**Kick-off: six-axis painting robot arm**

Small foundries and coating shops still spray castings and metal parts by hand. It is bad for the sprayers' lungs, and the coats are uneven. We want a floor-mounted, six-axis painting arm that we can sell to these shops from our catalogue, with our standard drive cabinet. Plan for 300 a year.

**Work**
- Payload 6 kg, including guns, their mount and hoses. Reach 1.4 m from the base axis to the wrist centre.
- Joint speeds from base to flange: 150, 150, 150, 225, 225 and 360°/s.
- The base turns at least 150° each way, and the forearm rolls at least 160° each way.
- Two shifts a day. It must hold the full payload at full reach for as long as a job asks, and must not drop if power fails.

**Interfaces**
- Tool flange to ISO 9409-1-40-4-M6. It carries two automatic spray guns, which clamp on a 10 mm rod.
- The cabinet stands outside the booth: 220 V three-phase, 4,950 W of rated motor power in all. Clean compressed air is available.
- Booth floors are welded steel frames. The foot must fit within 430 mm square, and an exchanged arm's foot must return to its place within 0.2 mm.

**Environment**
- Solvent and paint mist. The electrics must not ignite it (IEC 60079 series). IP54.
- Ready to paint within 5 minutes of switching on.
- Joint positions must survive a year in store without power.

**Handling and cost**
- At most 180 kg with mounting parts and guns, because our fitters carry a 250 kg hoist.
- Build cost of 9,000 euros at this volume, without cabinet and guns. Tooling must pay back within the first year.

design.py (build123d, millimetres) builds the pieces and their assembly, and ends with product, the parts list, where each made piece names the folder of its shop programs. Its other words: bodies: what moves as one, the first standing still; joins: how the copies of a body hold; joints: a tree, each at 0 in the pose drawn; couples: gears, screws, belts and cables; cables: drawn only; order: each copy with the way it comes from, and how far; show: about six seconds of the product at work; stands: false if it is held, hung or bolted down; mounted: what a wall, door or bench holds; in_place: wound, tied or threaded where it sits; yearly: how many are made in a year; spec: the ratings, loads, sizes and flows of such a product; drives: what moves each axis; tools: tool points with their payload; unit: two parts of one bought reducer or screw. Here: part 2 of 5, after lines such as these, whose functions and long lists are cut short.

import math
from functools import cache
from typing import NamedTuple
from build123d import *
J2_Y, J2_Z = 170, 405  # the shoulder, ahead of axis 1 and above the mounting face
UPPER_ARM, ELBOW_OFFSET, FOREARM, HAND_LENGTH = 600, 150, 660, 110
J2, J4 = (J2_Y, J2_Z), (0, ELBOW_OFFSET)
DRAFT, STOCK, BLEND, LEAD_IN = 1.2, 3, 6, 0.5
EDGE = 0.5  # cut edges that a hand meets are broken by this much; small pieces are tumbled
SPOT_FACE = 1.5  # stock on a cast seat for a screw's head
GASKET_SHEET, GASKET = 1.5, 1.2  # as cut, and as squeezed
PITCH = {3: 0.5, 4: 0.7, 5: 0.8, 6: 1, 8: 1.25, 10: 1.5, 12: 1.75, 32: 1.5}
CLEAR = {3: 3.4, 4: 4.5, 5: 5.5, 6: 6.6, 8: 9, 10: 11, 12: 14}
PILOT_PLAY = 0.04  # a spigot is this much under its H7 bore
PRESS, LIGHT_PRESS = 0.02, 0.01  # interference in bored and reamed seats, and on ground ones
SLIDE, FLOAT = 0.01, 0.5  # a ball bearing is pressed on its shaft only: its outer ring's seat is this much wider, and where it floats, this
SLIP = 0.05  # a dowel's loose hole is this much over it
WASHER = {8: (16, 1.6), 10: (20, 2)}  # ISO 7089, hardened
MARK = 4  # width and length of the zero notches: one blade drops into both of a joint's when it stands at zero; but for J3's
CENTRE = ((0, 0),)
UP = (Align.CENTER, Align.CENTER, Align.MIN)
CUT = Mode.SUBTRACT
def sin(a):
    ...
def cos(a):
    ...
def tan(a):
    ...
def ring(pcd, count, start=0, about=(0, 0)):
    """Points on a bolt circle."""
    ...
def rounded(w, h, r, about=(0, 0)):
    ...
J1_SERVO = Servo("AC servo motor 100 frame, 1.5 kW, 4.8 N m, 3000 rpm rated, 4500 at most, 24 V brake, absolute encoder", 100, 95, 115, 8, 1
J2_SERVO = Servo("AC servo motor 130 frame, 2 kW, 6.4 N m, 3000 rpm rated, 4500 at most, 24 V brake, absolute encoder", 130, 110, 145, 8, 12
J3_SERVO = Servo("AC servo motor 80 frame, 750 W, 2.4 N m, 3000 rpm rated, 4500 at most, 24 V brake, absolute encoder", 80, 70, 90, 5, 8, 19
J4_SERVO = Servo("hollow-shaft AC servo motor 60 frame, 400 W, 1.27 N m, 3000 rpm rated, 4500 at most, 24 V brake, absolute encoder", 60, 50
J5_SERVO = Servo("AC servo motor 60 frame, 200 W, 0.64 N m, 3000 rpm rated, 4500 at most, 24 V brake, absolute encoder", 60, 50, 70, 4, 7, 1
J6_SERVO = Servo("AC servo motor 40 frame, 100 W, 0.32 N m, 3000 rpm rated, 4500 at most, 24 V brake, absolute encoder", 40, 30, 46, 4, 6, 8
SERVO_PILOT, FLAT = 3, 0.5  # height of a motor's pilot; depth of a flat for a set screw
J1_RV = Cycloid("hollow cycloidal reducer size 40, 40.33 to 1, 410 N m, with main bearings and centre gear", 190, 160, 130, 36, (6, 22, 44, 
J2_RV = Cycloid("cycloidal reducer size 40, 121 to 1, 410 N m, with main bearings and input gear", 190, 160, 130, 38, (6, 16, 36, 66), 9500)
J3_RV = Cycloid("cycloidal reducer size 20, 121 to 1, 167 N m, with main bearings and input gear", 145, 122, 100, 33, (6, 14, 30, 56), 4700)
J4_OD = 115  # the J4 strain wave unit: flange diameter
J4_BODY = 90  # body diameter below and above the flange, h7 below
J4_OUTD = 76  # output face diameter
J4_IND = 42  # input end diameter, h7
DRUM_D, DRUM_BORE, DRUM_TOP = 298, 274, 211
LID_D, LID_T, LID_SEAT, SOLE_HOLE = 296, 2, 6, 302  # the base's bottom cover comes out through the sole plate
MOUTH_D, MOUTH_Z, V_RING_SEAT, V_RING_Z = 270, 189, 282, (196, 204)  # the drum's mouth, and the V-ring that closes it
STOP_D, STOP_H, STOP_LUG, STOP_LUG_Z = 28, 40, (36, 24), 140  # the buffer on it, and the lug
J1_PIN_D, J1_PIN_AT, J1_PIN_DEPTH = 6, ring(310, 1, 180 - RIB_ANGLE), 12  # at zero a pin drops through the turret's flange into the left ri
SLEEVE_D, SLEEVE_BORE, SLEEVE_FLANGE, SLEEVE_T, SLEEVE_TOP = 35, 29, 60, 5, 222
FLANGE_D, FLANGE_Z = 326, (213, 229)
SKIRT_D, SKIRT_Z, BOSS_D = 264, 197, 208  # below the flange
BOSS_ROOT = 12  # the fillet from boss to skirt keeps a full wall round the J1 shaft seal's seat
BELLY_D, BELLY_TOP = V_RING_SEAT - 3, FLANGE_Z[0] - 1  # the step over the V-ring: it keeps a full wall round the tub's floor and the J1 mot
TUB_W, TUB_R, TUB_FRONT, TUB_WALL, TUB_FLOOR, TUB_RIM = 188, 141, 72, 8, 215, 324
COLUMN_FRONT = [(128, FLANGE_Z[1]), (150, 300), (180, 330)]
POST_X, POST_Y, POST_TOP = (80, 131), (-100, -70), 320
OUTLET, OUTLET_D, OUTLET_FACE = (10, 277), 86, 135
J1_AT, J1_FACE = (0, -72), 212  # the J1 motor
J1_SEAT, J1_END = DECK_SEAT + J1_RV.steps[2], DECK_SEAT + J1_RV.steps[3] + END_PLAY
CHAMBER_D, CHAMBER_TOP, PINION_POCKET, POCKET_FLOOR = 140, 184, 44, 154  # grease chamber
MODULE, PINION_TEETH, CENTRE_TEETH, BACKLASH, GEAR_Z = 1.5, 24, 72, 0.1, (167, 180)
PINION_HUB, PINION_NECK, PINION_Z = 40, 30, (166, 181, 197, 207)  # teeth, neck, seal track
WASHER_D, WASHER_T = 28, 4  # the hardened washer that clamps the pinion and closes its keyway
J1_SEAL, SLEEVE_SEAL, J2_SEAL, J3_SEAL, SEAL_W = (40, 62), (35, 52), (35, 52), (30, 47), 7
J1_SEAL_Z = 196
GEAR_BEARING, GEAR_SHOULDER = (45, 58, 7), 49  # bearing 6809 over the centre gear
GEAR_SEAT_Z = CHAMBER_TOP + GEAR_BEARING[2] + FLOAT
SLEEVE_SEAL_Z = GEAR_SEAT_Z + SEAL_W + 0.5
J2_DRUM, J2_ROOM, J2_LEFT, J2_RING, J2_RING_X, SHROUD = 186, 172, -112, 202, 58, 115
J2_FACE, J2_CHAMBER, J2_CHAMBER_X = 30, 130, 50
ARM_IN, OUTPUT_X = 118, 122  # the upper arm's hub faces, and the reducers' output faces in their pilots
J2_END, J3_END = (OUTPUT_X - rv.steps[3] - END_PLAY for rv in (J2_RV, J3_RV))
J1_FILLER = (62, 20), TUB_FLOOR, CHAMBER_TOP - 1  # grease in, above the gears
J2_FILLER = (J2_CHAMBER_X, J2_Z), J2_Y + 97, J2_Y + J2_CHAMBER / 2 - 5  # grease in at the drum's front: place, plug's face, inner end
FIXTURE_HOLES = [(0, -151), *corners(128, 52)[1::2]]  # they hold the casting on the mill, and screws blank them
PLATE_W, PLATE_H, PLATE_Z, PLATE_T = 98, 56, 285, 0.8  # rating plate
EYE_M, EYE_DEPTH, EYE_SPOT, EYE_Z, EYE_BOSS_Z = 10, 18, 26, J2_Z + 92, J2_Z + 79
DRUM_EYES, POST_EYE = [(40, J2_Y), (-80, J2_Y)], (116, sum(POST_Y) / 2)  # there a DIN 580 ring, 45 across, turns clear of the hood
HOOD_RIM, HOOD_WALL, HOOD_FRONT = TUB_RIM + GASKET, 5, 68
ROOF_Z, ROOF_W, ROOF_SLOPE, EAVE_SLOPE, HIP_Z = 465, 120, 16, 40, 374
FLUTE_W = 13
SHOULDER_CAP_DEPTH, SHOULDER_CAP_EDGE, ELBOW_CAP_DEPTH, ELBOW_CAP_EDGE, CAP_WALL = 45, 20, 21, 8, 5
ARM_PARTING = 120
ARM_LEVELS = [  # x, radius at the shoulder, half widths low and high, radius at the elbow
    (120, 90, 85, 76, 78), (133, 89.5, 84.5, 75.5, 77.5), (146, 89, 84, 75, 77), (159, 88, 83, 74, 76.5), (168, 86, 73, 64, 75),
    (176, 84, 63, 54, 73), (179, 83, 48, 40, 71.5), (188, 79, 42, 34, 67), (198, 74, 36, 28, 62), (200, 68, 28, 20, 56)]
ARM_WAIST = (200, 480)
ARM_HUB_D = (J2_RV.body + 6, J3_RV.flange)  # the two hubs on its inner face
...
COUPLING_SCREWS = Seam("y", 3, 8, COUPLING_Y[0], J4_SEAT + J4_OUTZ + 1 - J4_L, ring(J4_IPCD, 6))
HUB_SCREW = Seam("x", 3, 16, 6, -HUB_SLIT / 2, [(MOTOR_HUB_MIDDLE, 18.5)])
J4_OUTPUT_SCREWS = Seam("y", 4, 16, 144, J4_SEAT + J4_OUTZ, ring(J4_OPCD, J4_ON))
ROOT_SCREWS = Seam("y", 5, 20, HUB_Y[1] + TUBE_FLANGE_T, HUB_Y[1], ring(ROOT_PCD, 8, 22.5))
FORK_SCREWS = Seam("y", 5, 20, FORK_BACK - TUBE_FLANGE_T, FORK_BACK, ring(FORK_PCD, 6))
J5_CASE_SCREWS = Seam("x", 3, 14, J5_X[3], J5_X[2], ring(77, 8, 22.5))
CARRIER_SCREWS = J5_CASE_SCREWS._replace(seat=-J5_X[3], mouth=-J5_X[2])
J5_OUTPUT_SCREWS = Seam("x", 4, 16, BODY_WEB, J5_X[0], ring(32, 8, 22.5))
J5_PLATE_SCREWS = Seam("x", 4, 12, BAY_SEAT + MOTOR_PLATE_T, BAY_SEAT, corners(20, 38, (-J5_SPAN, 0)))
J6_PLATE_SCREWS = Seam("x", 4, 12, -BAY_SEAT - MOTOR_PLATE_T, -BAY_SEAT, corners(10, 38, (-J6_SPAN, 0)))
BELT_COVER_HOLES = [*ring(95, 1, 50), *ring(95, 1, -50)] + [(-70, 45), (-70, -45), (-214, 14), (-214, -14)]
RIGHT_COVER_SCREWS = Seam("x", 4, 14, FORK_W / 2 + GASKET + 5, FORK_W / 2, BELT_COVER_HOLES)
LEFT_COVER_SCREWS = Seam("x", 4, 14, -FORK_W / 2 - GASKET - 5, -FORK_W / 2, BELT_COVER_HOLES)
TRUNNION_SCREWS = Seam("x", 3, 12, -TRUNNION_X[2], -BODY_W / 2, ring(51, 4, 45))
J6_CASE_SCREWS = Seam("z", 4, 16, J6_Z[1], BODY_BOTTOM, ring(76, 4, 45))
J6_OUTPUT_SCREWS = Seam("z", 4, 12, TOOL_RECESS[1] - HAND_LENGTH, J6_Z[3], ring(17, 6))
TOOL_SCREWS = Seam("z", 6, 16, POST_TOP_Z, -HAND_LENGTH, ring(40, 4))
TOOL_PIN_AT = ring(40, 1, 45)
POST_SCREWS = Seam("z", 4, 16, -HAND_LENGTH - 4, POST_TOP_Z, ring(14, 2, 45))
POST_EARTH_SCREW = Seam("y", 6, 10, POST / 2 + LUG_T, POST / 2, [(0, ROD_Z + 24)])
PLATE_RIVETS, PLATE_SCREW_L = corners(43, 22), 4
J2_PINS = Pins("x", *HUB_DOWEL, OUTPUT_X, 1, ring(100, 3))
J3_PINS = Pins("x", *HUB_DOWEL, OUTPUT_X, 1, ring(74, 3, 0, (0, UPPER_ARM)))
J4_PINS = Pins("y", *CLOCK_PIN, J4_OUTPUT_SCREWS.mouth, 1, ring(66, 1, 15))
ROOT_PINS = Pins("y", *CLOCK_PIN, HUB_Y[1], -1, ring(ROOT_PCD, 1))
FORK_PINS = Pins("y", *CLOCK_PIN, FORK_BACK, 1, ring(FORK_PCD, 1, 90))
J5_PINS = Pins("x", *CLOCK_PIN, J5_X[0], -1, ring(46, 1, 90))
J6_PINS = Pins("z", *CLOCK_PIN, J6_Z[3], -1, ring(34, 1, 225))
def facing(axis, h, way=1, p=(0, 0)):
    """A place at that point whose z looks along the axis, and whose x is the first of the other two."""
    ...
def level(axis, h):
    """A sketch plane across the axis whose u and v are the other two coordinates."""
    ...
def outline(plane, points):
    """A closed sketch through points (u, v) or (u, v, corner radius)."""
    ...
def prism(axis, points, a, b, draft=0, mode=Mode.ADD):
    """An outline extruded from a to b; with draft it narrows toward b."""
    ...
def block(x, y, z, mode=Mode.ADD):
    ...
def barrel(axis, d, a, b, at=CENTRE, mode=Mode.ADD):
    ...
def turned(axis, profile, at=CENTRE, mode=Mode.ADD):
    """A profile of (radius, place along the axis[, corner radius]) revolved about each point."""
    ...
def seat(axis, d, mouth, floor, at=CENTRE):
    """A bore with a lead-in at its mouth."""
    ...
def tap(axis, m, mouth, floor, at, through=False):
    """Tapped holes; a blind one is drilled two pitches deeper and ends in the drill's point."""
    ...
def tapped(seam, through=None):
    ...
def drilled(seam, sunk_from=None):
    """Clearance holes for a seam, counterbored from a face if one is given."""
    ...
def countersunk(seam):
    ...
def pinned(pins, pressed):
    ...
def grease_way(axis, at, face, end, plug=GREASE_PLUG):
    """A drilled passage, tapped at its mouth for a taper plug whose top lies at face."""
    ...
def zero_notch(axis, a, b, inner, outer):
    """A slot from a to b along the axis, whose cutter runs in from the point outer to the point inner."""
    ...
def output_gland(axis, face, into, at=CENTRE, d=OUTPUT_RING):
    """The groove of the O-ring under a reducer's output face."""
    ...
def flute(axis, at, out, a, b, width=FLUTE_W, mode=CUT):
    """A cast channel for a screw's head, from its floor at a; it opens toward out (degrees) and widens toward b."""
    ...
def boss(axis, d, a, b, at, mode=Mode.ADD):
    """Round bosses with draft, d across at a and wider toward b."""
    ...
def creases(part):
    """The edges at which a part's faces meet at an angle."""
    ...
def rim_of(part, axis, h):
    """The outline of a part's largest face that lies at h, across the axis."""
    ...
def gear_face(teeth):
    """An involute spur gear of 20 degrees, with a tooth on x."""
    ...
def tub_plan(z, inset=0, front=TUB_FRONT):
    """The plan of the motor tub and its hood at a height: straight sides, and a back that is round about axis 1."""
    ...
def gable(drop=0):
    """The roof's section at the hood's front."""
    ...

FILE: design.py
@cache
def turret_form():
    """The turret as cast, before its cores are taken away; it parts under the flange."""
    low, high = FLANGE_Z
    with BuildPart() as column:
        prism("z", rounded(TUB_W, 112, 9, (0, TUB_FRONT + 46)), high, ROOF_Z + 5, DRAFT)
        block((-TUB_W, TUB_W), (0, TUB_FRONT), (high, ROOF_Z + 5), CUT)
        prism("y", gable(), 0, 200, mode=Mode.INTERSECT)
        prism("x", [(COLUMN_FRONT[0][0], high - 1), (*COLUMN_FRONT[1], 40), COLUMN_FRONT[2], (200, 330), (200, high - 1)], -TUB_W, TUB_W, mode=CUT)
        fillet([e for e in creases(column.part) if e.center().Y > 120 and high + 1 < e.center().Z < TUB_RIM and abs(e.center().X) > 80], BLEND)
    with BuildPart() as turret:
        extrude(tub_plan(high, front=TUB_FRONT + 12), TUB_RIM + STOCK - high, taper=DRAFT)
        add(column.part)
        turned("z", [(0, J1_SEAT - STOCK), (BOSS_D / 2 - 1.5, J1_SEAT - STOCK), (BOSS_D / 2, SKIRT_Z, BOSS_ROOT), (BELLY_D / 2 + STOCK + 1, SKIRT_Z), (BELLY_D / 2 + STOCK + 1.5, low),
                     (FLANGE_D / 2 + STOCK, low), (FLANGE_D / 2 + STOCK - 0.5, high, 2), (0, high)])
        fillet(turret.faces().filter_by(Axis.Z).filter_by_position(Axis.Z, high, high + 1)[0].inner_wires()[0].edges(), BLEND / 2)
        prism("z", rounded(POST_X[1] - POST_X[0], POST_Y[1] - POST_Y[0], 8, (sum(POST_X) / 2, sum(POST_Y) / 2)), high, POST_TOP, DRAFT)
        prism("z", rounded(*STOP_LUG, 4, ((SKIRT_D - STOP_LUG[0]) / 2 - 3, 0)), SKIRT_Z, STOP_LUG_Z, DRAFT)  # lug of the J1 stop
        turned("x", [(0, 80), (OUTLET_D / 2 + 1, 80), (OUTLET_D / 2, OUTLET_FACE + STOCK, 7), (0, OUTLET_FACE + STOCK)], [OUTLET])
        turned("x", [(0, J2_LEFT - STOCK), (J2_DRUM / 2, J2_LEFT - STOCK), (J2_DRUM / 2, J2_RING_X - 26, 40), (J2_RING / 2, J2_RING_X, 30), (J2_RING / 2, SHROUD + STOCK), (0, SHROUD + STOCK)], [J2])
    return turret.part


@cache
def turret_room():
    rim, wall, r = TUB_RIM + STOCK + 1, TUB_WALL, J2_ROOM / 2
    end, flange = J2_END, J2_CASE_SCREWS.mouth
    with BuildPart() as room:
        extrude(tub_plan(rim, wall - 1, TUB_FRONT - 14), TUB_FLOOR - rim)
        barrel("z", 16, TUB_RIM - 26, rim, HOOD_SCREWS.at, CUT)
        prism("x", [(40, FLANGE_Z[1]), (COLUMN_FRONT[0][0] - wall, FLANGE_Z[1], 6), (COLUMN_FRONT[1][0] - wall, 304, 6), (112, 318, 6), (88, 345, 3), (TUB_FRONT + wall, 345, 3), (TUB_FRONT + wall, TUB_RIM - 14), (40, TUB_RIM - 14)], wall - TUB_W / 2 + 3, TUB_W / 2 - wall - 3)
        prism("z", rounded(84, 56, 10, (-36, 112)), 290, 370)  # cable way to the J2 motor
        barrel("x", OUTLET_D - 22, 70, OUTLET_FACE - 16, [OUTLET])
        turned("x", [(0, J2_LEFT - STOCK - 1), (r, J2_LEFT - STOCK - 1), (r, J2_FACE - STOCK), (48, J2_FACE - STOCK), (48, J2_FACE + 1), (18, J2_FACE + 1), (18, J2_CHAMBER_X + STOCK), (J2_CHAMBER / 2 - STOCK, J2_CHAMBER_X + STOCK),
                     (J2_CHAMBER / 2 - STOCK, end + STOCK), (J2_RV.body / 2 - STOCK, end + STOCK), (J2_RV.body / 2 - STOCK, flange + STOCK), (J2_RV.flange / 2 - 2, flange + STOCK), (J2_RV.flange / 2 - 2, SHROUD + STOCK + 1), (0, SHROUD + STOCK + 1)], [J2])
        barrel("x", 13, J2_LEFT - STOCK - 1, J2_FACE - STOCK, SHOULDER_CAP_SCREWS.at, CUT)  # the screws' bosses run on to the motor's wall, which feeds them
        boss("z", 2 * EYE_M + 2, EYE_BOSS_Z, EYE_Z, DRUM_EYES[1:], CUT)
        turned("z", [(0, J1_SEAT - STOCK - 1), (J1_RV.body / 2 - STOCK, J1_SEAT - STOCK - 1), (J1_RV.body / 2 - STOCK, J1_END - STOCK), (CHAMBER_D / 2, J1_END - STOCK), (CHAMBER_D / 2, CHAMBER_TOP, 3), (15, CHAMBER_TOP), (15, TUB_FLOOR + 1), (0, TUB_FLOOR + 1)])
        barrel("z", PINION_POCKET, POCKET_FLOOR, TUB_FLOOR + 1, [J1_AT])
    return room.part


J1_PAD = rounded(J1_SERVO.frame + 4, J1_SERVO.frame + 4, 12, J1_AT)
J2_PAD = rounded(142, 142, 40, J2)
J2_MARK = [(J2_Y + r, J2_Z) for r in (J2_RV.flange / 2 - MARK, J2_RING / 2 + MARK)]
PLATE_R = TUB_R - (PLATE_Z - FLANGE_Z[1]) * tan(DRAFT) + 0.05
PLATE_PLACE = Pos(0, -PLATE_R, PLATE_Z) * Rot(-DRAFT, 0, 0) * Pos(0, PLATE_R, 0)  # on the tub's back, about its own roll axis
RIVET_PLACES = [Rot(0, 0, math.degrees(u / PLATE_R)) * facing("y", -PLATE_R - PLATE_T, -1, (0, v)) for u, v in PLATE_RIVETS]


def make_turret():
    with BuildPart() as turret:
        add(turret_form())
        add(turret_room(), mode=CUT)
        # axis 1: reducer seat below, motor seat above
        barrel("z", BOSS_D + 2, J1_SEAT - STOCK, J1_SEAT, mode=CUT)
        turned("z", rounded(20, 20, 0, (FLANGE_D / 2 + 10, sum(FLANGE_Z) / 2)), mode=CUT)
        seat("z", J1_RV.body, J1_SEAT, J1_END)
        for d, top in ((SKIRT_D, V_RING_Z[1]), (BELLY_D, BELLY_TOP)):
            turned("z", [(d / 2, SKIRT_Z), (FLANGE_D / 2, SKIRT_Z), (FLANGE_D / 2, top), (d / 2, top)], mode=CUT)
        for z in FLANGE_Z:
            chamfer(rim_of(turret.part, "z", z).edges(), EDGE)
        barrel("z", J1_PIN_D, *FLANGE_Z, J1_PIN_AT, CUT)
        seat("z", GEAR_BEARING[1] + SLIDE, CHAMBER_TOP, GEAR_SEAT_Z)
        seat("z", SLEEVE_SEAL[1], GEAR_SEAT_Z, SLEEVE_SEAL_Z)
        barrel("z", SLEEVE_D + 2, CHAMBER_TOP, TUB_FLOOR, mode=CUT)
        block((-TUB_W / 2, TUB_W / 2), (-TUB_R, HOOD_FRONT + 0.5), (TUB_RIM, TUB_RIM + STOCK), CUT)
        prism("z", J1_PAD, J1_FACE, TUB_FLOOR, mode=CUT)
        seat("z", J1_SERVO.pilot, J1_FACE, J1_FACE - SERVO_PILOT - 1, [J1_AT])
        seat("z", J1_SEAL[1], J1_FACE - SERVO_PILOT - 1, J1_SEAL_Z, [J1_AT])
        grease_way("z", *J1_FILLER)
        tap("z", 8, FLANGE_Z[1], FLANGE_Z[0], FIXTURE_HOLES, True)
        barrel("z", CLEAR[8], SKIRT_Z, FLANGE_Z[0], FIXTURE_HOLES[1:], CUT)
        barrel("z", EYE_SPOT, EYE_Z, J2_Z + J2_RING / 2, DRUM_EYES, CUT)
        tap("z", EYE_M, EYE_Z, EYE_Z - EYE_DEPTH, DRUM_EYES)
        tap("z", EYE_M, POST_TOP, POST_TOP - EYE_DEPTH, [POST_EYE])
        # axis 2: reducer seat right, motor seat left
        barrel("x", J2_RING + 2, SHROUD, SHROUD + STOCK, [J2], CUT)
        chamfer(rim_of(turret.part, "x", SHROUD).edges(), EDGE)
        seat("x", J2_RV.flange + 1, SHROUD, J2_CASE_SCREWS.mouth, [J2])
        seat("x", J2_RV.body, J2_CASE_SCREWS.mouth, J2_END, [J2])
        barrel("x", J2_CHAMBER, J2_CHAMBER_X, J2_END, [J2], CUT)
        seat("x", J2_SEAL[1], J2_CHAMBER_X, J2_CHAMBER_X - SEAL_W - 0.5, [J2])
        barrel("x", J2_SEAL[0] + 7, J2_FACE, J2_CHAMBER_X, [J2], CUT)
        grease_way("y", *J2_FILLER)
        zero_notch("x", SHROUD, SHROUD - MARK, *J2_MARK)
        barrel("x", J2_DRUM + 2, J2_LEFT - STOCK, J2_LEFT, [J2], CUT)
        chamfer(rim_of(turret.part, "x", J2_LEFT).edges(), EDGE)
        prism("x", J2_PAD, J2_FACE - STOCK, J2_FACE, mode=CUT)
        seat("x", J2_SERVO.pilot, J2_FACE, J2_FACE + SERVO_PILOT + 1, [J2])
        barrel("x", OUTLET_D + 2, OUTLET_FACE, OUTLET_FACE + STOCK, [OUTLET], CUT)
        tap("x", 32, OUTLET_FACE, OUTLET_FACE - 17, [OUTLET], True)  # M32 x 1.5 for the conduit gland
        for seam in (J1_CASE_SCREWS, J1_MOTOR_SCREWS, TIE_SCREW, HOOD_SCREWS, J2_CASE_SCREWS, J2_MOTOR_SCREWS, SHOULDER_CAP_SCREWS):
            tapped(seam)
        with Locations(*[PLATE_PLACE * place for place in RIVET_PLACES]):
            tap("z", 3, 0, -PLATE_SCREW_L - 2 * PITCH[3], CENTRE)
    return turret.part


def hood_body(wall):
    z = HOOD_RIM - STOCK
    hip = HIP_Z - wall / cos(45)
    with BuildPart() as body:
        extrude(tub_plan(z, wall, HOOD_FRONT - wall), ROOF_Z + 5 - z, taper=DRAFT)
        slope = Vector(0, -cos(ROOF_SLOPE), -sin(ROOF_SLOPE))
        extrude(outline(level("y", HOOD_FRONT), gable(wall)), 300, dir=slope, mode=Mode.INTERSECT)
        prism("x", [(-TUB_R - 20, hip - 22), (-TUB_R + 100, hip + 98), (-TUB_R - 20, hip + 98)], -TUB_W, TUB_W, mode=CUT)
        fillet([e for e in creases(body.part) if e.center().Z > HOOD_RIM + 20 and e.center().Y < HOOD_FRONT - 20], BLEND - 0.6 * wall)
    return body.part


@cache
def hood_form():
    with BuildPart() as hood:
        add(hood_body(0))
        for x, y in HOOD_SCREWS.at:
            flute("z", (x, y), math.degrees(math.atan2(y, x)) if y < -100 else 90 - math.copysign(90, x), HOOD_SCREWS.seat + SPOT_FACE, ROOF_Z - 15, FLUTE_W - 2)
    return hood.part


@cache
def hood_room():
    with BuildPart() as room:
        add(hood_body(HOOD_WALL))
        boss("z", FLUTE_W + 8, HOOD_RIM - STOCK, ROOF_Z, HOOD_SCREWS.at, CUT)
    return room.part


def make_hood():
    with BuildPart() as hood:
        add(hood_form())
        add(hood_room(), mode=CUT)
        barrel("z", 400, HOOD_RIM - STOCK, HOOD_RIM, mode=CUT)
        drilled(HOOD_SCREWS, HOOD_SCREWS.seat + SPOT_FACE)
    return hood.part


@cache
def cap_form(d, depth, edge, pcd, start, ear):
    """A round motor cap along -x from its rim at 0, with four fluted screw seats."""
    with BuildPart() as cap:
        turned("x", [(0, STOCK), (d / 2, STOCK), (d / 2 - (depth + STOCK) * tan(2), -depth, edge), (0, -depth)])
        for k, at in enumerate(ring(pcd, 4, start)):
            flute("x", at, start + 90 * k, -ear, -depth - 1, FLUTE_W - 2)
    return cap.part


@cache
def cap_room(d, depth, edge, pcd, start, ear):
    r = d / 2 - CAP_WALL - 1
    with BuildPart() as room:
        turned("x", [(0, STOCK), (r, STOCK), (r - depth * tan(2), CAP_WALL - depth, edge - CAP_WALL), (0, CAP_WALL - depth)])
        boss("x", FLUTE_W + 7, STOCK, -depth, ring(pcd, 4, start), CUT)
    return room.part


SHOULDER_CAP = (J2_DRUM, SHOULDER_CAP_DEPTH, SHOULDER_CAP_EDGE, 170, 0, 10)
ELBOW_CAP = (J3_DRUM - 4, ELBOW_CAP_DEPTH, ELBOW_CAP_EDGE, 140, 45, 6)


def motor_cap(sizes):
    d, _, _, pcd, start, ear = sizes
    with BuildPart() as cap:
        add(cap_form(*sizes))
        add(cap_room(*sizes), mode=CUT)
        barrel("x", d + 2, 0, STOCK, mode=CUT)
        barrel("x", CLEAR[5], -ear, 0, ring(pcd, 4, start), CUT)
    return cap.part


def make_shoulder_cap():
    return motor_cap(SHOULDER_CAP)


def make_elbow_cap():
    return motor_cap(ELBOW_CAP)


def make_rating_plate():
    angle = math.degrees(PLATE_W / PLATE_R)
    with BuildPart() as plate:
        start = Plane.XZ.rotated((0, 0, -90 - angle / 2))
        revolve(outline(start, rounded(PLATE_T, PLATE_H, 0, (PLATE_R + PLATE_T / 2, 0))), Axis.Z, angle)
        with Locations(*RIVET_PLACES):
            Cylinder(CLEAR[3] / 2, 6, mode=CUT)
    return plate.part


def keyway(servo):
    """Width of a hub's keyway, D10 on an h9 key as in DIN 6885, and how far its roof lies from the axis."""
    return servo.key + 0.04, servo.shaft / 2 + 2.8


def make_pinion():
    low, teeth, neck, top = PINION_Z
    width, roof = keyway(J1_SERVO)
    with BuildPart() as pinion:
        turned("z", [(0, teeth), (PINION_NECK / 2, teeth), (PINION_NECK / 2, neck - 2), (PINION_HUB / 2 - LEAD_IN, neck - 2), (PINION_HUB / 2, neck), (PINION_HUB / 2, top), (0, top)])
        extrude(Plane.XY.offset(low) * gear_face(PINION_TEETH), teeth - low, dir=(0, 0, 1))
        seat("z", J1_SERVO.shaft, top, low)
        block((0, roof), (-width / 2, width / 2), (low, top), CUT)
    return pinion.part


def make_pinion_washer():
    with BuildPart() as washer:
        barrel("z", WASHER_D, PINION_SCREW.seat, PINION_Z[0])
        barrel("z", CLEAR[6], PINION_SCREW.seat, PINION_Z[0], mode=CUT)
    return washer.part

# ================================================================ upper arm
def arm_plan(x, low_r, low_half, high_half, high_r):
    """The arm's outline at one level: two round ends that sweep into a tapering waist."""
    (z0, z1), length = ARM_WAIST, UPPER_ARM
    lean = math.degrees(math.atan2(low_half - high_half, z1 - z0))
    a, b = (math.degrees(math.atan2(gap, run)) for gap, run in ((low_r - low_half, 0.62 * z0), (high_r - high_half, 0.62 * (length - z1))))
    with BuildSketch(level("x", x)) as plan:
        with BuildLine():
            low, high = (low_r * cos(a), low_r * sin(a)), (high_r * cos(b), length - high_r * sin(b))
            for s in (1, -1):
                waist = (-s * sin(lean), cos(lean))
                Spline((s * low[0], low[1]), (s * low_half, z0), tangents=((-s * sin(a), cos(a)), waist))
                Line((s * low_half, z0), (s * high_half, z1))
                Spline((s * high_half, z1), (s * high[0], high[1]), tangents=(waist, (s * sin(b), cos(b))))
            ThreePointArc(low, (0, -low_r), (-low[0], low[1]))
            ThreePointArc(high, (0, length + high_r), (-high[0], high[1]))
        make_face()
    return plan.sketch.face()


def eased(rows):
    """The rows with their corners cut, for a smooth loft."""
    mix = lambda a, b, t: [u + t * (v - u) for u, v in zip(a, b)]
    return [rows[0], *[mix(a, b, t) for a, b in zip(rows, rows[1:]) for t in (0.25, 0.75)], rows[-1]]


@cache
def arm_form():
    """The upper arm as cast, before its core is taken away; it parts on its flat inner face."""
    with BuildPart() as arm:
        loft([arm_plan(*row) for row in eased(ARM_LEVELS)])
        for d, z in zip(ARM_HUB_D, (0, UPPER_ARM)):
            boss("x", d, ARM_IN - STOCK, ARM_PARTING + 1, [(0, z)])
    return arm.part


def teardrop(x, z, r, tip, grow=0):
    """A hub's recess, drawn out toward the mouth of the cable tunnel."""
    tip_z, tip_r, r = tip[0], tip[1] + grow, r + grow
    s = math.copysign(1, tip_z - z)
    a = math.degrees(math.asin((r - tip_r) / abs(tip_z - z)))
    big, small = (r * cos(a), z + s * r * sin(a)), (tip_r * cos(a), tip_z + s * tip_r * sin(a))
    with BuildSketch(level("x", x)) as drop:
        with BuildLine():
            for k in (1, -1):
                Line((k * big[0], big[1]), (k * small[0], small[1]))
            ThreePointArc(big, (0, z - s * r), (-big[0], big[1]))
            ThreePointArc(small, (0, tip_z + s * tip_r), (-small[0], small[1]))
        make_face()
    return drop.sketch.face()


RECESSES = [(SHOULDER_FLOOR, 0, SHOULDER_RECESS, SHOULDER_TIP), (ELBOW_FLOOR, UPPER_ARM, ELBOW_RECESS, ELBOW_TIP)]
ARM_HUBS = [(J2_RV, 0, J2_OUTPUT_SCREWS, J2_PINS, SHOULDER_FLOOR), (J3_RV, UPPER_ARM, J3_OUTPUT_SCREWS, J3_PINS, ELBOW_FLOOR)]
ARM_MARKS = [[(s * (r + k), z) for k in (-2, MARK)] for s, r, z in ((1, ARM_LEVELS[0][1], 0), (-1, ARM_LEVELS[0][4], UPPER_ARM))]
TUNNEL_MOUTH = Pos(TUNNEL_X, 0, TUNNEL_END) * Rot(0, MOUTH_SLOPE, 0)  # z along the conduit


def washer_seat(seam):
    """Diameter and floor of the counterbore for a screw with its washer."""
    d, t = WASHER[seam.m]
    return d + 1, seam.seat - t


@cache
def arm_room():
    with BuildPart() as room:
        ends = [[(x, s * (half - less), 4) for s in (1, -1) for x, half in ARM_ROOM[::s]] for less in (0, ARM_ROOM_TAPER)]
        loft([outline(level("z", z), points) for z, points in zip(ARM_ROOM_Z, ends)], ruled=True)
        for floor, *drop in RECESSES:
            loft([teardrop(floor, *drop, -2), teardrop(ARM_LEVELS[-1][0] + 1, *drop)], ruled=True)
        with Locations(TUNNEL_MOUTH * Pos(0, 0, WEAR_RING_AT)):
            Cylinder(WEAR_WAY / 2, WEAR_RING[1] + 10)
    return room.part


def make_upper_arm():
    """Heat treated to T6."""
    with BuildPart() as arm:
        add(arm_form())
        add(arm_room(), mode=CUT)
        for (rv, z, screws, pins, floor), mark in zip(ARM_HUBS, ARM_MARKS):
            barrel("x", 180, ARM_IN - STOCK, ARM_IN, [(0, z)], CUT)
            chamfer(arm.faces().sort_by_distance((ARM_IN, 0, z))[0].edges(), EDGE)
            seat("x", rv.output, ARM_IN, OUTPUT_X, [(0, z)])
            drilled(screws)
            d, bottom = washer_seat(screws)
            barrel("x", d, floor, floor + 1, screws.at, CUT)
            seat("x", d, floor, bottom, screws.at)
            pinned(pins, True)
            output_gland("x", OUTPUT_X, 1, [(0, z)])
            grease_way("x", (0, z), floor, OUTPUT_X)  # grease out
            turned("x", [(0, OUTPUT_X), (HUB_WELL[0] / 2, OUTPUT_X), (HUB_WELL[0] / 2, OUTPUT_X + HUB_WELL[1]), (0, OUTPUT_X + HUB_WELL[1] + HUB_WELL[0] / 2 * tan(31))], [(0, z)], CUT)
            zero_notch("x", ARM_IN, ARM_PARTING + MARK, *mark)
        tapped(CLAMP_SCREWS)
    return arm.part


def make_conduit_clamp():
    r, ear, top = CLAMP_BORE / 2, CLAMP_SCREWS.seat, SHOULDER_FLOOR + CLAMP_BORE + CLAMP_CROWN
    with BuildPart() as clamp:
        half = [(SHOULDER_FLOOR, CLAMP_W / 2), (ear, CLAMP_W / 2, 2), (ear, r + 7), (top, r + 7, 3)]
        prism("z", half + [(x, -y, *k) for x, y, *k in half[::-1]], CLAMP_Z - CLAMP_T / 2, CLAMP_Z + CLAMP_T / 2)
        barrel("z", CLAMP_BORE, 0, 100, [(CLAMP_X, 0)], CUT)
        block((SHOULDER_FLOOR, CLAMP_X), (-r, r), (0, 100), CUT)
        drilled(CLAMP_SCREWS)
        barrel("y", CLAMP_EYE, -CLAMP_W / 2, CLAMP_W / 2, [(top - CLAMP_CROWN / 2, CLAMP_Z)], CUT)  # for a hose tie
    return clamp.part


# ================================================================ elbow
def head_section(y, size, r):
    """A rounded square about axis 4, its top and bottom drafted from the parting."""
    half, low = size / 2, size / 2 * (1 - tan(DRAFT))
    return outline(level("y", y), [(u, ELBOW_OFFSET + v, k) for u, v, k in ((0, half, 0), (-half, low, r), (-half, -low, r), (0, -half, 0), (half, -low, r), (half, low, r))])


@cache
def elbow_form():
    """The elbow housing as cast, before its core is taken away; it parts at x = 0."""
    r, left, right = J3_DRUM / 2, J3_LEFT - STOCK, SHROUD + STOCK
    back, front = NECK_Y
    lean = NECK_W / 2 * tan(DRAFT)
    with BuildPart() as head:
        loft([head_section(HEAD_BACK - STOCK, HEAD_SIZE, 7), head_section(HEAD_SHOULDER, HEAD_SIZE, 9), head_section(COLLAR_Y[0] + 4, HEAD_SIZE, 56)], ruled=True)
        turned("x", [(0, 50), (INLET_D / 2 + 5, 50), (INLET_D / 2, INLET_FACE + STOCK, 6), (0, INLET_FACE + STOCK)], [INLET])
        fillet(head.edges(Select.NEW), BLEND)
    with BuildPart() as elbow:
        turned("x", [(0, left), (r + left * tan(1), left), (r + 0.8, 0), (r + 0.8 - right * tan(1), right), (0, right)])
        prism("z", [(0, back), (NECK_W / 2, back + lean, 6), (NECK_W / 2, front - lean, 12), (0, front), (-NECK_W / 2, front - lean, 12), (-NECK_W / 2, back + lean, 6)], 0, ELBOW_OFFSET - 30)
        fillet(elbow.edges(Select.NEW), BLEND + 2)
        add(head.part)
        fillet(elbow.edges(Select.NEW), BLEND - 1)
        turned("y", [(0, COLLAR_Y[0]), (COLLAR_D / 2 - 3, COLLAR_Y[0] - 2), (COLLAR_D / 2, COLLAR_Y[0] + 3), (COLLAR_D / 2, COLLAR_Y[1] + STOCK), (0, COLLAR_Y[1] + STOCK)], [J4])
    return elbow.part


@cache
def elbow_room():
    r, left, right = J3_ROOM / 2, J3_LEFT - STOCK - 1, SHROUD + STOCK + 1
    end, flange, back, front = J3_END, J3_CASE_SCREWS.mouth, HEAD_BACK - STOCK - 1, COLLAR_Y[1] + STOCK + 1
    with BuildPart() as room:
        turned("x", [(0, left), (r, left), (r, J3_FACE - STOCK, 4), (16, J3_FACE - STOCK), (16, J3_CHAMBER_X), (J3_CHAMBER / 2, J3_CHAMBER_X), (J3_CHAMBER / 2, end + STOCK),
                     (J3_RV.body / 2 - STOCK, end + STOCK), (J3_RV.body / 2 - STOCK, flange + STOCK), (J3_RV.flange / 2 - 2, flange + STOCK), (J3_RV.flange / 2 - 2, right), (0, right)])
        barrel("x", 14, left, J3_LEFT + 18, ELBOW_CAP_SCREWS.at, CUT)
        barrel("x", 12, J3_LEFT, J3_FACE, ELBOW_CAP_SCREWS.at, CUT)  # ribs feed these bosses from the motor's wall
        rows = [(back, 18), (HEAD_SHOULDER - 10, 18), (J4_FACE - STOCK, 40)]  # the head's corners stay thick up to the motor's wall
        loft([outline(level("y", y), rounded(HEAD_ROOM, HEAD_ROOM, k, J4)) for y, k in rows], ruled=True)
        barrel("y", 15, back, HEAD_BACK + 20, COVER_SCREWS.at, CUT)
        prism("z", rounded(NECK_W - 2 * NECK_WALL - 4, 104, 8, (0, NECK_Y[0] + NECK_WALL + 52)), 20, ELBOW_OFFSET - 30)
        turned("y", [(0, J4_FACE - 5), (22, J4_FACE - 5), (22, J4_WALL), (J4_BODY / 2 + 4, J4_WALL, 4), (J4_BODY / 2 + 4, J4_SEAT - 30), (J4_BODY / 2 - STOCK, J4_SEAT - 23), (J4_BODY / 2 - STOCK, J4_SEAT + STOCK),
                     (J4_OD / 2 - 2, J4_SEAT + STOCK), (J4_OD / 2 - 2, front), (0, front)], [J4])
        barrel("x", INLET_D - 16, 40, INLET_FACE - 16, [INLET])
    return room.part


J3_PAD, J4_PAD = rounded(J3_SERVO.frame + 5, J3_SERVO.frame + 5, 20), rounded(70, 70, 20, J4)
J3_MARK = [(-r, 0) for r in (J3_RV.flange / 2 - MARK, J3_DRUM / 2 + MARK)]
J4_MARK = [(-r, ELBOW_OFFSET) for r in (J4_OD / 2 - MARK, COLLAR_D / 2 + MARK)]


def make_elbow_housing():
    with BuildPart() as elbow:
        add(elbow_form())
        add(elbow_room(), mode=CUT)
        # axis 3
        barrel("x", J3_DRUM + 2, SHROUD, SHROUD + STOCK, mode=CUT)
        seat("x", J3_RV.flange + 1, SHROUD, J3_CASE_SCREWS.mouth)
        seat("x", J3_RV.body, J3_CASE_SCREWS.mouth, J3_END)
        for p in WALL_PLUGS:
            grease_way("x", p, J3_FACE, J3_CHAMBER_X)
        grease_way("y", *J3_FILLER)
        zero_notch("x", SHROUD, SHROUD - MARK, *J3_MARK)
        barrel("y", NECK_HOLE_D, NECK_Y[0] - 2, NECK_Y[0] + NECK_HOLE_DEPTH, NECK_HOLES, CUT)
        seat("x", J3_SEAL[1], J3_CHAMBER_X, J3_CHAMBER_X - SEAL_W - 0.5)
        barrel("x", J3_SEAL[0] + 7, J3_FACE, J3_CHAMBER_X, mode=CUT)
        barrel("x", J3_DRUM + 2, J3_LEFT - STOCK, J3_LEFT, mode=CUT)
        prism("x", J3_PAD, J3_FACE - STOCK, J3_FACE, mode=CUT)
        seat("x", J3_SERVO.pilot, J3_FACE, J3_FACE + SERVO_PILOT + 1)
        barrel("x", INLET_D + 4, INLET_FACE, INLET_FACE + STOCK, [INLET], CUT)
        tap("x", 32, INLET_FACE, INLET_FACE - 17, [INLET], True)  # M32 x 1.5 for the conduit gland
        # axis 4
        barrel("y", COLLAR_D + 2, COLLAR_Y[1], COLLAR_Y[1] + STOCK, [J4], CUT)
        seat("y", J4_OD + 1, COLLAR_Y[1], J4_SEAT, [J4])
        seat("y", J4_BODY, J4_SEAT, J4_SEAT - 30, [J4])
        prism("y", rounded(HEAD_SIZE + 4, HEAD_SIZE + 4, 0, J4), HEAD_BACK, HEAD_BACK - STOCK, mode=CUT)
        prism("y", J4_PAD, J4_FACE - STOCK, J4_FACE, mode=CUT)
        seat("y", J4_SERVO.pilot, J4_FACE, J4_WALL, [J4])
        zero_notch("y", COLLAR_Y[1], COLLAR_Y[1] - MARK, *J4_MARK)
        tapped(J4_MOTOR_SCREWS, J4_WALL)
        for seam in (J3_CASE_SCREWS, J3_MOTOR_SCREWS, ELBOW_CAP_SCREWS, J4_CASE_SCREWS, COVER_SCREWS, HOSE_CLIP_SCREW):
            tapped(seam)
    return elbow.part


COVER_BACK = COVER_RIM - COVER_T


@cache
def cover_form():
    top, r = COVER_BACK - DOME_H, DOME_D / 2
    with BuildPart() as cover:
        rows = [(COVER_RIM + STOCK, HEAD_SIZE + 1, 8), (COVER_BACK + COVER_BEVEL, HEAD_SIZE, 8), (COVER_BACK, HEAD_SIZE - 2 * COVER_BEVEL, 4)]
        loft([outline(level("y", y), rounded(size, size, r, J4)) for y, size, r in rows], ruled=True)
        turned("y", [(0, COVER_BACK + 1), (r + 5, COVER_BACK + 1), (r + 5, COVER_BACK), (r, COVER_BACK, 3), (r - 3, top, 6), (0, top)], [J4])
    return cover.part


@cache
def cover_room():
    inner, r = COVER_BACK + COVER_WALL, DOME_D / 2 - COVER_WALL
    with BuildPart() as room:
        prism("y", rounded(HEAD_ROOM, HEAD_ROOM, 30, J4), COVER_RIM + STOCK, inner, 2)
        chamfer(room.faces().sort_by(Axis.Y)[0].edges(), COVER_BEVEL - 4)
        turned("y", [(0, inner + 1), (r, inner + 1), (r - 3, inner - DOME_H, 3), (0, inner - DOME_H)], [J4])
    return room.part


def make_rear_cover():
    with BuildPart() as cover:
        add(cover_form())
        add(cover_room(), mode=CUT)
        barrel("y", 200, COVER_RIM, COVER_RIM + STOCK, [J4], CUT)
        drilled(COVER_SCREWS, COVER_BACK)
    return cover.part


def dog_section(face, tip):
    """Across a pair of the coupling's dogs, with a lead-in at their tips."""
    half = [(DOG_W / 2, face), (DOG_W / 2, tip - math.copysign(LEAD_IN, tip - face)), (DOG_W / 2 - LEAD_IN, tip)]
    return half + [(-u, y) for u, y in half[::-1]]


def make_j4_coupling():
    """The reducer's half; its dogs lie along z."""
    (back, front), r = COUPLING_Y, COUPLING_D / 2
    with BuildPart() as coupling:
        prism("z", dog_section(back, back - DOG_H), -r, r)
        turned("y", rounded(r - DOG_BORE / 2, DOG_H, 0, ((r + DOG_BORE / 2) / 2, back - DOG_H / 2)), mode=Mode.INTERSECT)
        barrel("y", COUPLING_D, back, front)
        seat("y", J4_IND, front, COUPLING_SCREWS.mouth)
        barrel("y", COUPLING_BORE, back, front, mode=CUT)
        drilled(COUPLING_SCREWS)
        countersunk(COUPLING_SCREWS)
    return coupling.part


def make_motor_hub():
    """The motor's half; its dogs lie along x. It is clamped against the shaft's shoulder, and a set screw bears on the shaft's flat."""
    (back, front), r = MOTOR_HUB_Y, COUPLING_D / 2
    with BuildPart() as hub:
        prism("x", [(y, z) for z, y in dog_section(front, front + DOG_H)], -r, r)
        turned("y", rounded(r - DOG_BORE / 2, DOG_H, 0, ((r + DOG_BORE / 2) / 2, front + DOG_H / 2)), mode=Mode.INTERSECT)
        barrel("y", COUPLING_D, back, front)
        seat("y", J4_SERVO.shaft, back, front)
        block((-HUB_SLIT / 2, HUB_SLIT / 2), (back, front), (0, r), CUT)
        drilled(HUB_SCREW, r)
        tapped(HUB_SCREW, -r)
        tap("z", 3, -r, 0, [(0, MOTOR_HUB_MIDDLE)], True)
    return hub.part


DISC_NOTCHES = [rounded(*size, DISC_CORNER, p) for p, size in zip(ring(2 * DISC_ROOT + 20, 4), [(20, DOG_W + DOG_PLAY), (DOG_W + DOG_PLAY, 20)] * 2)]


def make_coupling_disc():
    with BuildPart() as slider:
        barrel("y", COUPLING_D, *DISC_Y)
        barrel("y", COUPLING_BORE, *DISC_Y, mode=CUT)
        for notch in DISC_NOTCHES:
            prism("y", notch, *DISC_Y, mode=CUT)
    return slider.part


def make_guide_tube():
    """Stands still on the back of the J4 motor and lines the spinning bores; the wrist's leads are tied to its tongue, so that their U-turn lies at rest."""
    (back, front), r, bore, flange = GUIDE_Y, GUIDE_D / 2, GUIDE_BORE / 2, GUIDE_SCREWS.seat
    pilot = (motor_bore(J4_SERVO) - 2 * PILOT_PLAY) / 2
    with BuildPart() as tube:
        turned("y", [(bore, back), (r, back), (r, flange), (GUIDE_FLANGE / 2, flange), (GUIDE_FLANGE / 2, J4_BACK), (pilot, J4_BACK), (pilot, J4_BACK + GUIDE_SPIGOT), (r, J4_BACK + GUIDE_SPIGOT),
                     (r, front), (bore + GUIDE_FLARE, front), (bore, front - GUIDE_FLARE)])
        block((0, r), (back, flange), (-r, r), CUT)
        drilled(GUIDE_SCREWS)
    return tube.part


# ================================================================ forearm
HUB_RELIEF = 40  # clear of the reducer's input shaft
HUB_MARK = [(-HUB_D / 2 - k, 0) for k in (-2, MARK)]


def make_roll_hub():
    back, front = HUB_Y
    with BuildPart() as hub:
        barrel("y", HUB_D, back, front)
        chamfer(hub.edges().filter_by(GeomType.CIRCLE), 1)
        seat("y", J4_OUTD + PILOT_PLAY, back, J4_OUTPUT_SCREWS.mouth)
        barrel("y", HUB_RELIEF, back, J4_OUTPUT_SCREWS.mouth + 2, mode=CUT)
        seat("y", HUB_PILOT, front, HUB_FLOOR)
        seat("y", GUIDE_D + GUIDE_PLAY, J4_OUTPUT_SCREWS.mouth + 2, front)
        drilled(J4_OUTPUT_SCREWS, front)
        tapped(ROOT_SCREWS)
        pinned(J4_PINS, True)
        pinned(ROOT_PINS, True)
        zero_notch("y", back, back + MARK, *HUB_MARK)
    return hub.part


TUBE_Y = (HUB_Y[1], FOREARM + FORK_BACK)
TUBE_RELIEF = 5


@cache
def tube_form():
    """The forearm as cast, lying in the parting."""
    back, front = TUBE_Y[0] - TUBE_SPIGOT - 2, TUBE_Y[1] + TUBE_SPIGOT + 2
    (y0, r0), *middle, (y1, r1) = TUBE_ROWS
    with BuildPart() as tube:
        turned("y", [(0, back), (TUBE_ROOT / 2 + 2, back), (TUBE_ROOT / 2 + 2, y0 + 1.6), (r0 + 2.5, y0 + 4.6), (r0, y0 + 8), *[(r, y, 200) for y, r in middle],
                     (r1, y1 - 8), (r1 + 2, y1 - 4.6), (TUBE_END / 2 + 2, y1 - 1.6), (TUBE_END / 2 + 2, front), (0, front)])
    return tube.part


@cache
def tube_room():
    back, front = TUBE_Y[0] - TUBE_SPIGOT - 3, TUBE_Y[1] + TUBE_SPIGOT + 3
    with BuildPart() as room:
        turned("y", [(0, back), (TUBE_ROWS[1][1] - TUBE_WALL, back), *[(r - TUBE_WALL, y) for y, r in TUBE_ROWS[1:]], (TUBE_ROWS[-1][1] - TUBE_WALL, front), (0, front)])
    return room.part


TUBE_ENDS = [(TUBE_Y[0], -1, TUBE_ROOT, HUB_PILOT, TUBE_ROWS[0][1] + 2.4), (TUBE_Y[1], 1, TUBE_END, FORK_PILOT, TUBE_ROWS[-1][1] + 1.9)]  # face, way out, flange, spigot, where the spot face ends


def make_forearm():
    with BuildPart() as tube:
        add(tube_form())
        add(tube_room(), mode=CUT)
        for y, out, flange, pilot, inner in TUBE_ENDS:
            r, tip, back = (pilot - PILOT_PLAY) / 2, y + out * TUBE_SPIGOT, y - out * TUBE_FLANGE_T
            turned("y", [(0, tip), (r - LEAD_IN, tip), (r, tip - out * LEAD_IN), (r, y), (flange / 2 - EDGE, y), (flange / 2, y - out * EDGE), (flange / 2, back + out * EDGE), (flange / 2 - EDGE, back),
                         (inner, back), (inner, back - out * TUBE_RELIEF), (70, back - out * TUBE_RELIEF), (70, tip + out * 4), (0, tip + out * 4)], mode=CUT)
        drilled(ROOT_SCREWS)
        barrel("y", CLEAR[5], TUBE_Y[1] - TUBE_FLANGE_T, TUBE_Y[1], FORK_SCREWS.at, CUT)
        for (y, out, *_), pins in zip(TUBE_ENDS, (ROOT_PINS, FORK_PINS)):
            seat("y", pins.d + SLIP, y, y - out * TUBE_FLANGE_T, pins.at)
    return tube.part


def cheek_plan(height, rear, r):
    """The fork's side: round about axis 5, square with round corners behind."""
    half = height / 2
    return [(half, half, half - 0.2), (rear, half, r), (rear, -half, r), (half, -half, half - 0.2)]


@cache
def fork_form():
    """The fork as cast, before its cores are taken away; it parts at x = 0."""
    side = FORK_W / 2 + STOCK
    with BuildPart() as fork:
        for way in (1, -1):
            prism("x", cheek_plan(FORK_H + 2, FORK_REAR - 1, FORK_REAR_R), 0, way * side, DRAFT)
        chamfer([e for face in fork.faces().filter_by(Axis.X) for e in face.edges()], STOCK + 1.5)
        turned("y", [(0, FORK_BACK - STOCK), (TUBE_END / 2, FORK_BACK - STOCK), (TUBE_END / 2, FORK_BACK + 15, 2), (FORK_NECK / 2, FORK_BACK + 17, 3), (FORK_NECK / 2 + 5, BAY_Y[0] + 16), (0, BAY_Y[0] + 16)])
    return fork.part


@cache
def fork_room():
    side, length, middle = FORK_W / 2 + STOCK + 1, BAY_Y[1] - BAY_Y[0], sum(BAY_Y) / 2
    with BuildPart() as room:
        prism("z", rounded(SLOT_W, 160, 8, (0, SLOT_BACK + 80)), -FORK_H / 2 - 2, FORK_H / 2 + 2)
        barrel("x", J5_BODY - 2 * STOCK, -side, side)
        prism("x", rounded(length, BAY_WINDOW, 3, (middle, 0)), -side, side)
        for way in (1, -1):
            prism("x", rounded(length - 2, BAY_POCKET - 2 * STOCK, 8, (middle, 0)), way * (BAY_SEAT + STOCK), way * side)
        prism("y", rounded(2 * (BAY_SEAT - 15), BAY_H, 8), BAY_Y[0] + 10, BAY_Y[1])
        barrel("y", FORK_PILOT - 2 * STOCK, FORK_BACK - STOCK - 1, FORK_BACK + 20)
        turned("y", [(0, FORK_BACK + 19), (FORK_PILOT / 2 - STOCK, FORK_BACK + 19), (FORK_NECK / 2 - 4, BAY_Y[0] + 2), (FORK_NECK / 2 - 4, BAY_Y[0] + 14), (0, BAY_Y[0] + 14)])
    return room.part


BAY_PLAN = rounded(BAY_Y[1] - BAY_Y[0] + 3, BAY_POCKET, 6, (sum(BAY_Y) / 2, 0))
FORK_MARK = [(FORK_H / 2 + k, 0) for k in (0.5, MARK + 1)]


def make_wrist_fork():
    side = FORK_W / 2
    with BuildPart() as fork:
        add(fork_form())
        add(fork_room(), mode=CUT)
        for way in (1, -1):
            block((way * side, way * (side + STOCK)), (FORK_BACK, FORK_H), (-FORK_H, FORK_H), CUT)
            prism("x", BAY_PLAN, way * BAY_SEAT, way * side, mode=CUT)
        for way, bore, seam in ((1, J5_BODY, J5_CASE_SCREWS), (-1, J5_BODY + CARRIER_PLAY, CARRIER_SCREWS)):
            seat("x", J5_FLANGE + 1, way * side, seam.mouth)
            seat("x", bore, seam.mouth, 0)
            tapped(seam, way * SLOT_W / 2)
        barrel("y", TUBE_END + 2, FORK_BACK - STOCK, FORK_BACK, mode=CUT)
        seat("y", FORK_PILOT, FORK_BACK, FORK_FLOOR)
        pinned(FORK_PINS, True)
        zero_notch("x", -side, -SLOT_W / 2, *FORK_MARK)
        for seam in (FORK_SCREWS, J5_PLATE_SCREWS, J6_PLATE_SCREWS, RIGHT_COVER_SCREWS, LEFT_COVER_SCREWS):
            tapped(seam)
    return fork.part


BELT_COVER_RIM = FORK_W / 2 + GASKET


@cache
def belt_cover_form():
    top = BELT_COVER_RIM + BELT_COVER_DEPTH
    with BuildPart() as cover:
        prism("x", cheek_plan(BELT_COVER_H + 1, FORK_REAR + 1.5, FORK_REAR_R - 2), BELT_COVER_RIM - STOCK, top, 4)
        chamfer(cover.faces().sort_by(Axis.X)[-1].edges(), BELT_COVER_EDGE)
        for y, z in BELT_COVER_HOLES:
            flute("x", (y, z), math.copysign(50 if y > 0 else 90 if y > -100 else 180, z), RIGHT_COVER_SCREWS.seat, top + 1, 9.5)
    return cover.part


@cache
def belt_cover_room():
    rim, top, wall = BELT_COVER_RIM - STOCK, BELT_COVER_RIM + BELT_COVER_DEPTH, BELT_COVER_WALL
    with BuildPart() as room:
        prism("x", cheek_plan(BELT_COVER_H - 2 * wall - 2, FORK_REAR + 4 + wall, FORK_REAR_R - 2 - wall), rim, top - wall, 4)
        chamfer(room.faces().sort_by(Axis.X)[-1].edges(), BELT_COVER_EDGE - 2)
        boss("x", 16, rim, top, BELT_COVER_HOLES, CUT)
    return room.part


def make_belt_cover():
    with BuildPart() as cover:
        add(belt_cover_form())
        add(belt_cover_room(), mode=CUT)
        barrel("x", 600, BELT_COVER_RIM - STOCK, BELT_COVER_RIM, mode=CUT)
        drilled(RIGHT_COVER_SCREWS)
    return cover.part


def motor_plate(servo, width, screws, span):
    """Slotted, so that the motor slides back to tighten its belt."""
    with BuildPart() as plate:
        with BuildSketch():
            RectangleRounded(width, MOTOR_PLATE_H, 6)
            Circle(servo.pilot / 2 + 0.15, mode=CUT)
            with Locations(*[(y + span, z) for y, z in screws.at]):
                SlotCenterToCenter(PLATE_SLOT, CLEAR[4], mode=CUT)
        extrude(amount=MOTOR_PLATE_T)
        tap("z", servo.m, MOTOR_PLATE_T, 0, ring(servo.pcd, 4, 45), True)
    return plate.part


def make_j5_motor_plate():
    return motor_plate(J5_SERVO, J5_PLATE_W, J5_PLATE_SCREWS, J5_SPAN)


def make_j6_motor_plate():
    return motor_plate(J6_SERVO, J6_PLATE_W, J6_PLATE_SCREWS, J6_SPAN)


# ================================================================ wrist
BODY_PLAN = [(BODY_R, BODY_R, BODY_R - 0.2), (-BODY_R, BODY_R, BODY_R - 0.2), (-BODY_R, BODY_BOTTOM), (BODY_R, BODY_BOTTOM)]
BODY_GROOVE = [(0, BODY_MARK), (0, BODY_BOTTOM - MARK)]


def make_wrist_body():
    side = BODY_W / 2
    with BuildPart() as body:
        prism("x", BODY_PLAN, -side, side)
        seat("x", J5_OUTPUT, side, J5_X[0])
        seat("x", BODY_BORE, -side, BODY_WEB)
        seat("z", J6_BODY, BODY_BOTTOM, J6_Z[0] + 1)
        barrel("z", BEVEL_HOLE, BODY_BOTTOM, -10, mode=CUT)
        drilled(J5_OUTPUT_SCREWS)
        tapped(TRUNNION_SCREWS)
        tapped(J6_CASE_SCREWS)
        pinned(J5_PINS, True)
        for way in BEVEL_PLUGS:
            grease_way(*way)
        zero_notch("x", -side, BODY_MARK_DEPTH - side, *BODY_GROOVE)
    return body.part

def make_trunnion():
    """Carries the wrist body in the left cheek, and the bevel shaft inside itself. Built along +x; it is fitted turned round."""
    nose, spigot, flange, shoulder, end = TRUNNION_X
    side, r, pilot = BODY_W / 2, (SUPPORT[0] + LIGHT_PRESS) / 2, (BODY_BORE - PILOT_PLAY) / 2
    groove = shoulder + SUPPORT[2]
    with BuildPart() as trunnion:
        turned("x", [(0, nose), (TRUNNION_NOSE / 2, nose), (TRUNNION_NOSE / 2, spigot), (pilot - LEAD_IN, spigot), (pilot, spigot + LEAD_IN), (pilot, side), (TRUNNION_FLANGE / 2, side), (TRUNNION_FLANGE / 2, flange),
                     (TRUNNION_SHOULDER / 2, flange), (TRUNNION_SHOULDER / 2, shoulder), (r, shoulder), (r, groove), (CIRCLIP[0] / 2, groove), (CIRCLIP[0] / 2, groove + CIRCLIP[2]), (r, groove + CIRCLIP[2]), (r, end - LEAD_IN), (r - LEAD_IN, end), (0, end)])
        seat("x", SMALL[1] + SLIDE, nose, nose + SMALL[2])
        barrel("x", TRUNNION_BORE, nose, end, mode=CUT)
        barrel("x", TRUNNION_MOUTH, OUTER_BEARING_X, end, mode=CUT)
        seat("x", SMALL[1] + SLIDE, OUTER_BEARING_X, OUTER_SEAT_FLOOR)
        barrel("x", CLEAR[3], side, flange, TRUNNION_SCREWS.at, CUT)
        with Locations(Rot(NOTCH_ANGLE, 0, 0) * Pos(end, -r, 0)):  # lets a key reach the pulley's set screw
            Box(2 * NOTCH_DEPTH, r, NOTCH_W, mode=CUT)
    return trunnion.part


def make_bearing_carrier():
    """Built along +x; it is fitted turned round."""
    (inner, outer), (*_, seat_, flange), r = CARRIER_X, J5_X, J5_BODY / 2
    with BuildPart() as carrier:
        turned("x", [(0, inner), (r - LEAD_IN, inner), (r, inner + LEAD_IN), (r, seat_), (J5_FLANGE / 2, seat_), (J5_FLANGE / 2, flange), (r, flange), (r, outer), (0, outer)])
        seat("x", SUPPORT[1] + SLIDE, outer, TRUNNION_X[3] - FLOAT)
        barrel("x", CARRIER_LIP, inner, outer, mode=CUT)
        drilled(J5_CASE_SCREWS)
        tap("x", JACK_M, flange, seat_, JACK_HOLES, True)
    return carrier.part


BEVEL_SCREW_Z = BEVEL_BACK - 3.5
GEAR_SEAT, JOURNAL, PULLEY_SEAT = BEVEL_BORE - 0.02, SMALL[0] + 0.005, SMALL[0] - 0.02  # the journal is k5
SHAFT_FLATS = [(BEVEL_BORE, SHAFT_X[0], BEVEL_BACK - 1), (SMALL[0], PULLEY_X + 0.5, SHAFT_X[1])]


def make_bevel_shaft():
    (tip, end), small, large = SHAFT_X, GEAR_SEAT / 2, PULLEY_SEAT / 2
    with BuildPart() as shaft:
        turned("z", [(0, tip), (small - 0.3, tip), (small, tip + 0.3), (small, BEVEL_BACK), (COLLAR / 2, BEVEL_BACK), (COLLAR / 2, TRUNNION_X[0]),
                     (JOURNAL / 2, TRUNNION_X[0]), (JOURNAL / 2, OUTER_BEARING_X), (large, OUTER_BEARING_X), (large, end - LEAD_IN), (large - LEAD_IN, end), (0, end)])
        for d, a, b in SHAFT_FLATS:
            block((d / 2 - FLAT, d), (-d, d), (a, b), CUT)
    return shaft.part


def make_bearing_spacer():
    with BuildPart() as spacer:
        barrel("z", COLLAR, *BEARING_SPACER_X)
        barrel("z", SPACER_BORE, *BEARING_SPACER_X, mode=CUT)
    return spacer.part


def make_pulley_spacer():
    with BuildPart() as spacer:
        barrel("z", COLLAR, OUTER_BEARING_X, PULLEY_X)
        barrel("z", SPACER_BORE, OUTER_BEARING_X, PULLEY_X, mode=CUT)
    return spacer.part


TOOL_MARK = [(0, TOOL_D / 2 + k) for k in (0, MARK)]


def make_tool_flange():
    """ISO 9409-1-40-4-M6."""
    face, r, spigot, step = -HAND_LENGTH, TOOL_D / 2, (TOOL_SPIGOT[0] - PILOT_PLAY) / 2, TOOL_SPIGOT[1] - HAND_LENGTH
    with BuildPart() as flange:
        turned("z", [(0, face), (spigot - LEAD_IN, face), (spigot, face + LEAD_IN), (spigot, step), (r - LEAD_IN, step), (r, step + LEAD_IN), (r, TOOL_TOP - LEAD_IN), (r - LEAD_IN, TOOL_TOP), (0, TOOL_TOP)])
        seat("z", J6_OUTPUT, TOOL_TOP, J6_Z[3])
        seat("z", TOOL_RECESS[0], face, J6_OUTPUT_SCREWS.seat)
        drilled(J6_OUTPUT_SCREWS)
        tapped(TOOL_SCREWS, TOOL_TOP)
        barrel("z", TOOL_PIN, face, TOOL_TOP, TOOL_PIN_AT, CUT)
        pinned(J6_PINS, True)
        zero_notch("z", TOOL_TOP, TOOL_TOP - MARK, *TOOL_MARK)
    return flange.part


def make_post_plate():
    """Its collar centres it on the tool flange's spigot."""
    low, top, r = POST_TOP_Z, -HAND_LENGTH, TOOL_D / 2
    with BuildPart() as plate:
        turned("z", [(0, low), (r - LEAD_IN, low), (r, low + LEAD_IN), (r, top + POST_COLLAR), (0, top + POST_COLLAR)])
        seat("z", TOOL_SPIGOT[0], top + POST_COLLAR, top)
        drilled(TOOL_SCREWS)
        countersunk(TOOL_SCREWS)
        drilled(POST_SCREWS, top)
        barrel("z", TOOL_PIN - PRESS, low, top, TOOL_PIN_AT, CUT)
    return plate.part


def make_gun_post():
    low = POST_TOP_Z - POST_LENGTH
    with BuildPart() as post:
        prism("z", rounded(POST, POST, 0), low, POST_TOP_Z)
        barrel("x", ROD_BORE, -POST, POST, [(0, ROD_Z)], CUT)
        tapped(POST_SCREWS)
        tap("z", 6, low, ROD_Z, CENTRE, True)
        tapped(POST_EARTH_SCREW, -POST / 2)
    return post.part


def make_gun_rod():
    with BuildPart() as rod:
        barrel("x", ROD_D, *ROD_X)
        for x, turn in ((0, 180), *((x, -GUN_TILT) for x in GUN_X)):
            with Locations(Rot(turn, 0, 0) * Pos(x, 0, ROD_D / 2 - ROD_FLAT)):
                Box(ROD_FLAT_W, ROD_D, ROD_D, align=UP, mode=CUT)
    return rod.part


# ================================================================ gaskets
def gasket(outer, inner, holes, m, ear):
    with BuildPart() as sheet:
        with BuildSketch():
            add(outer)
            add(inner, mode=CUT)
            with Locations(*holes):
                Circle(ear / 2)
            add(outer, mode=Mode.INTERSECT)
            with Locations(*holes):
                Circle(CLEAR[m] / 2, mode=CUT)
        extrude(amount=GASKET_SHEET)
    return sheet.part


def flat(points):
    return outline(Plane.XY, points)


def disc(d):
    return Face(Wire.make_circle(d / 2))


def make_base_cover_gasket():
    return gasket(disc(LID_D), disc(DRUM_BORE), LID_SCREWS.at, 4, 9)
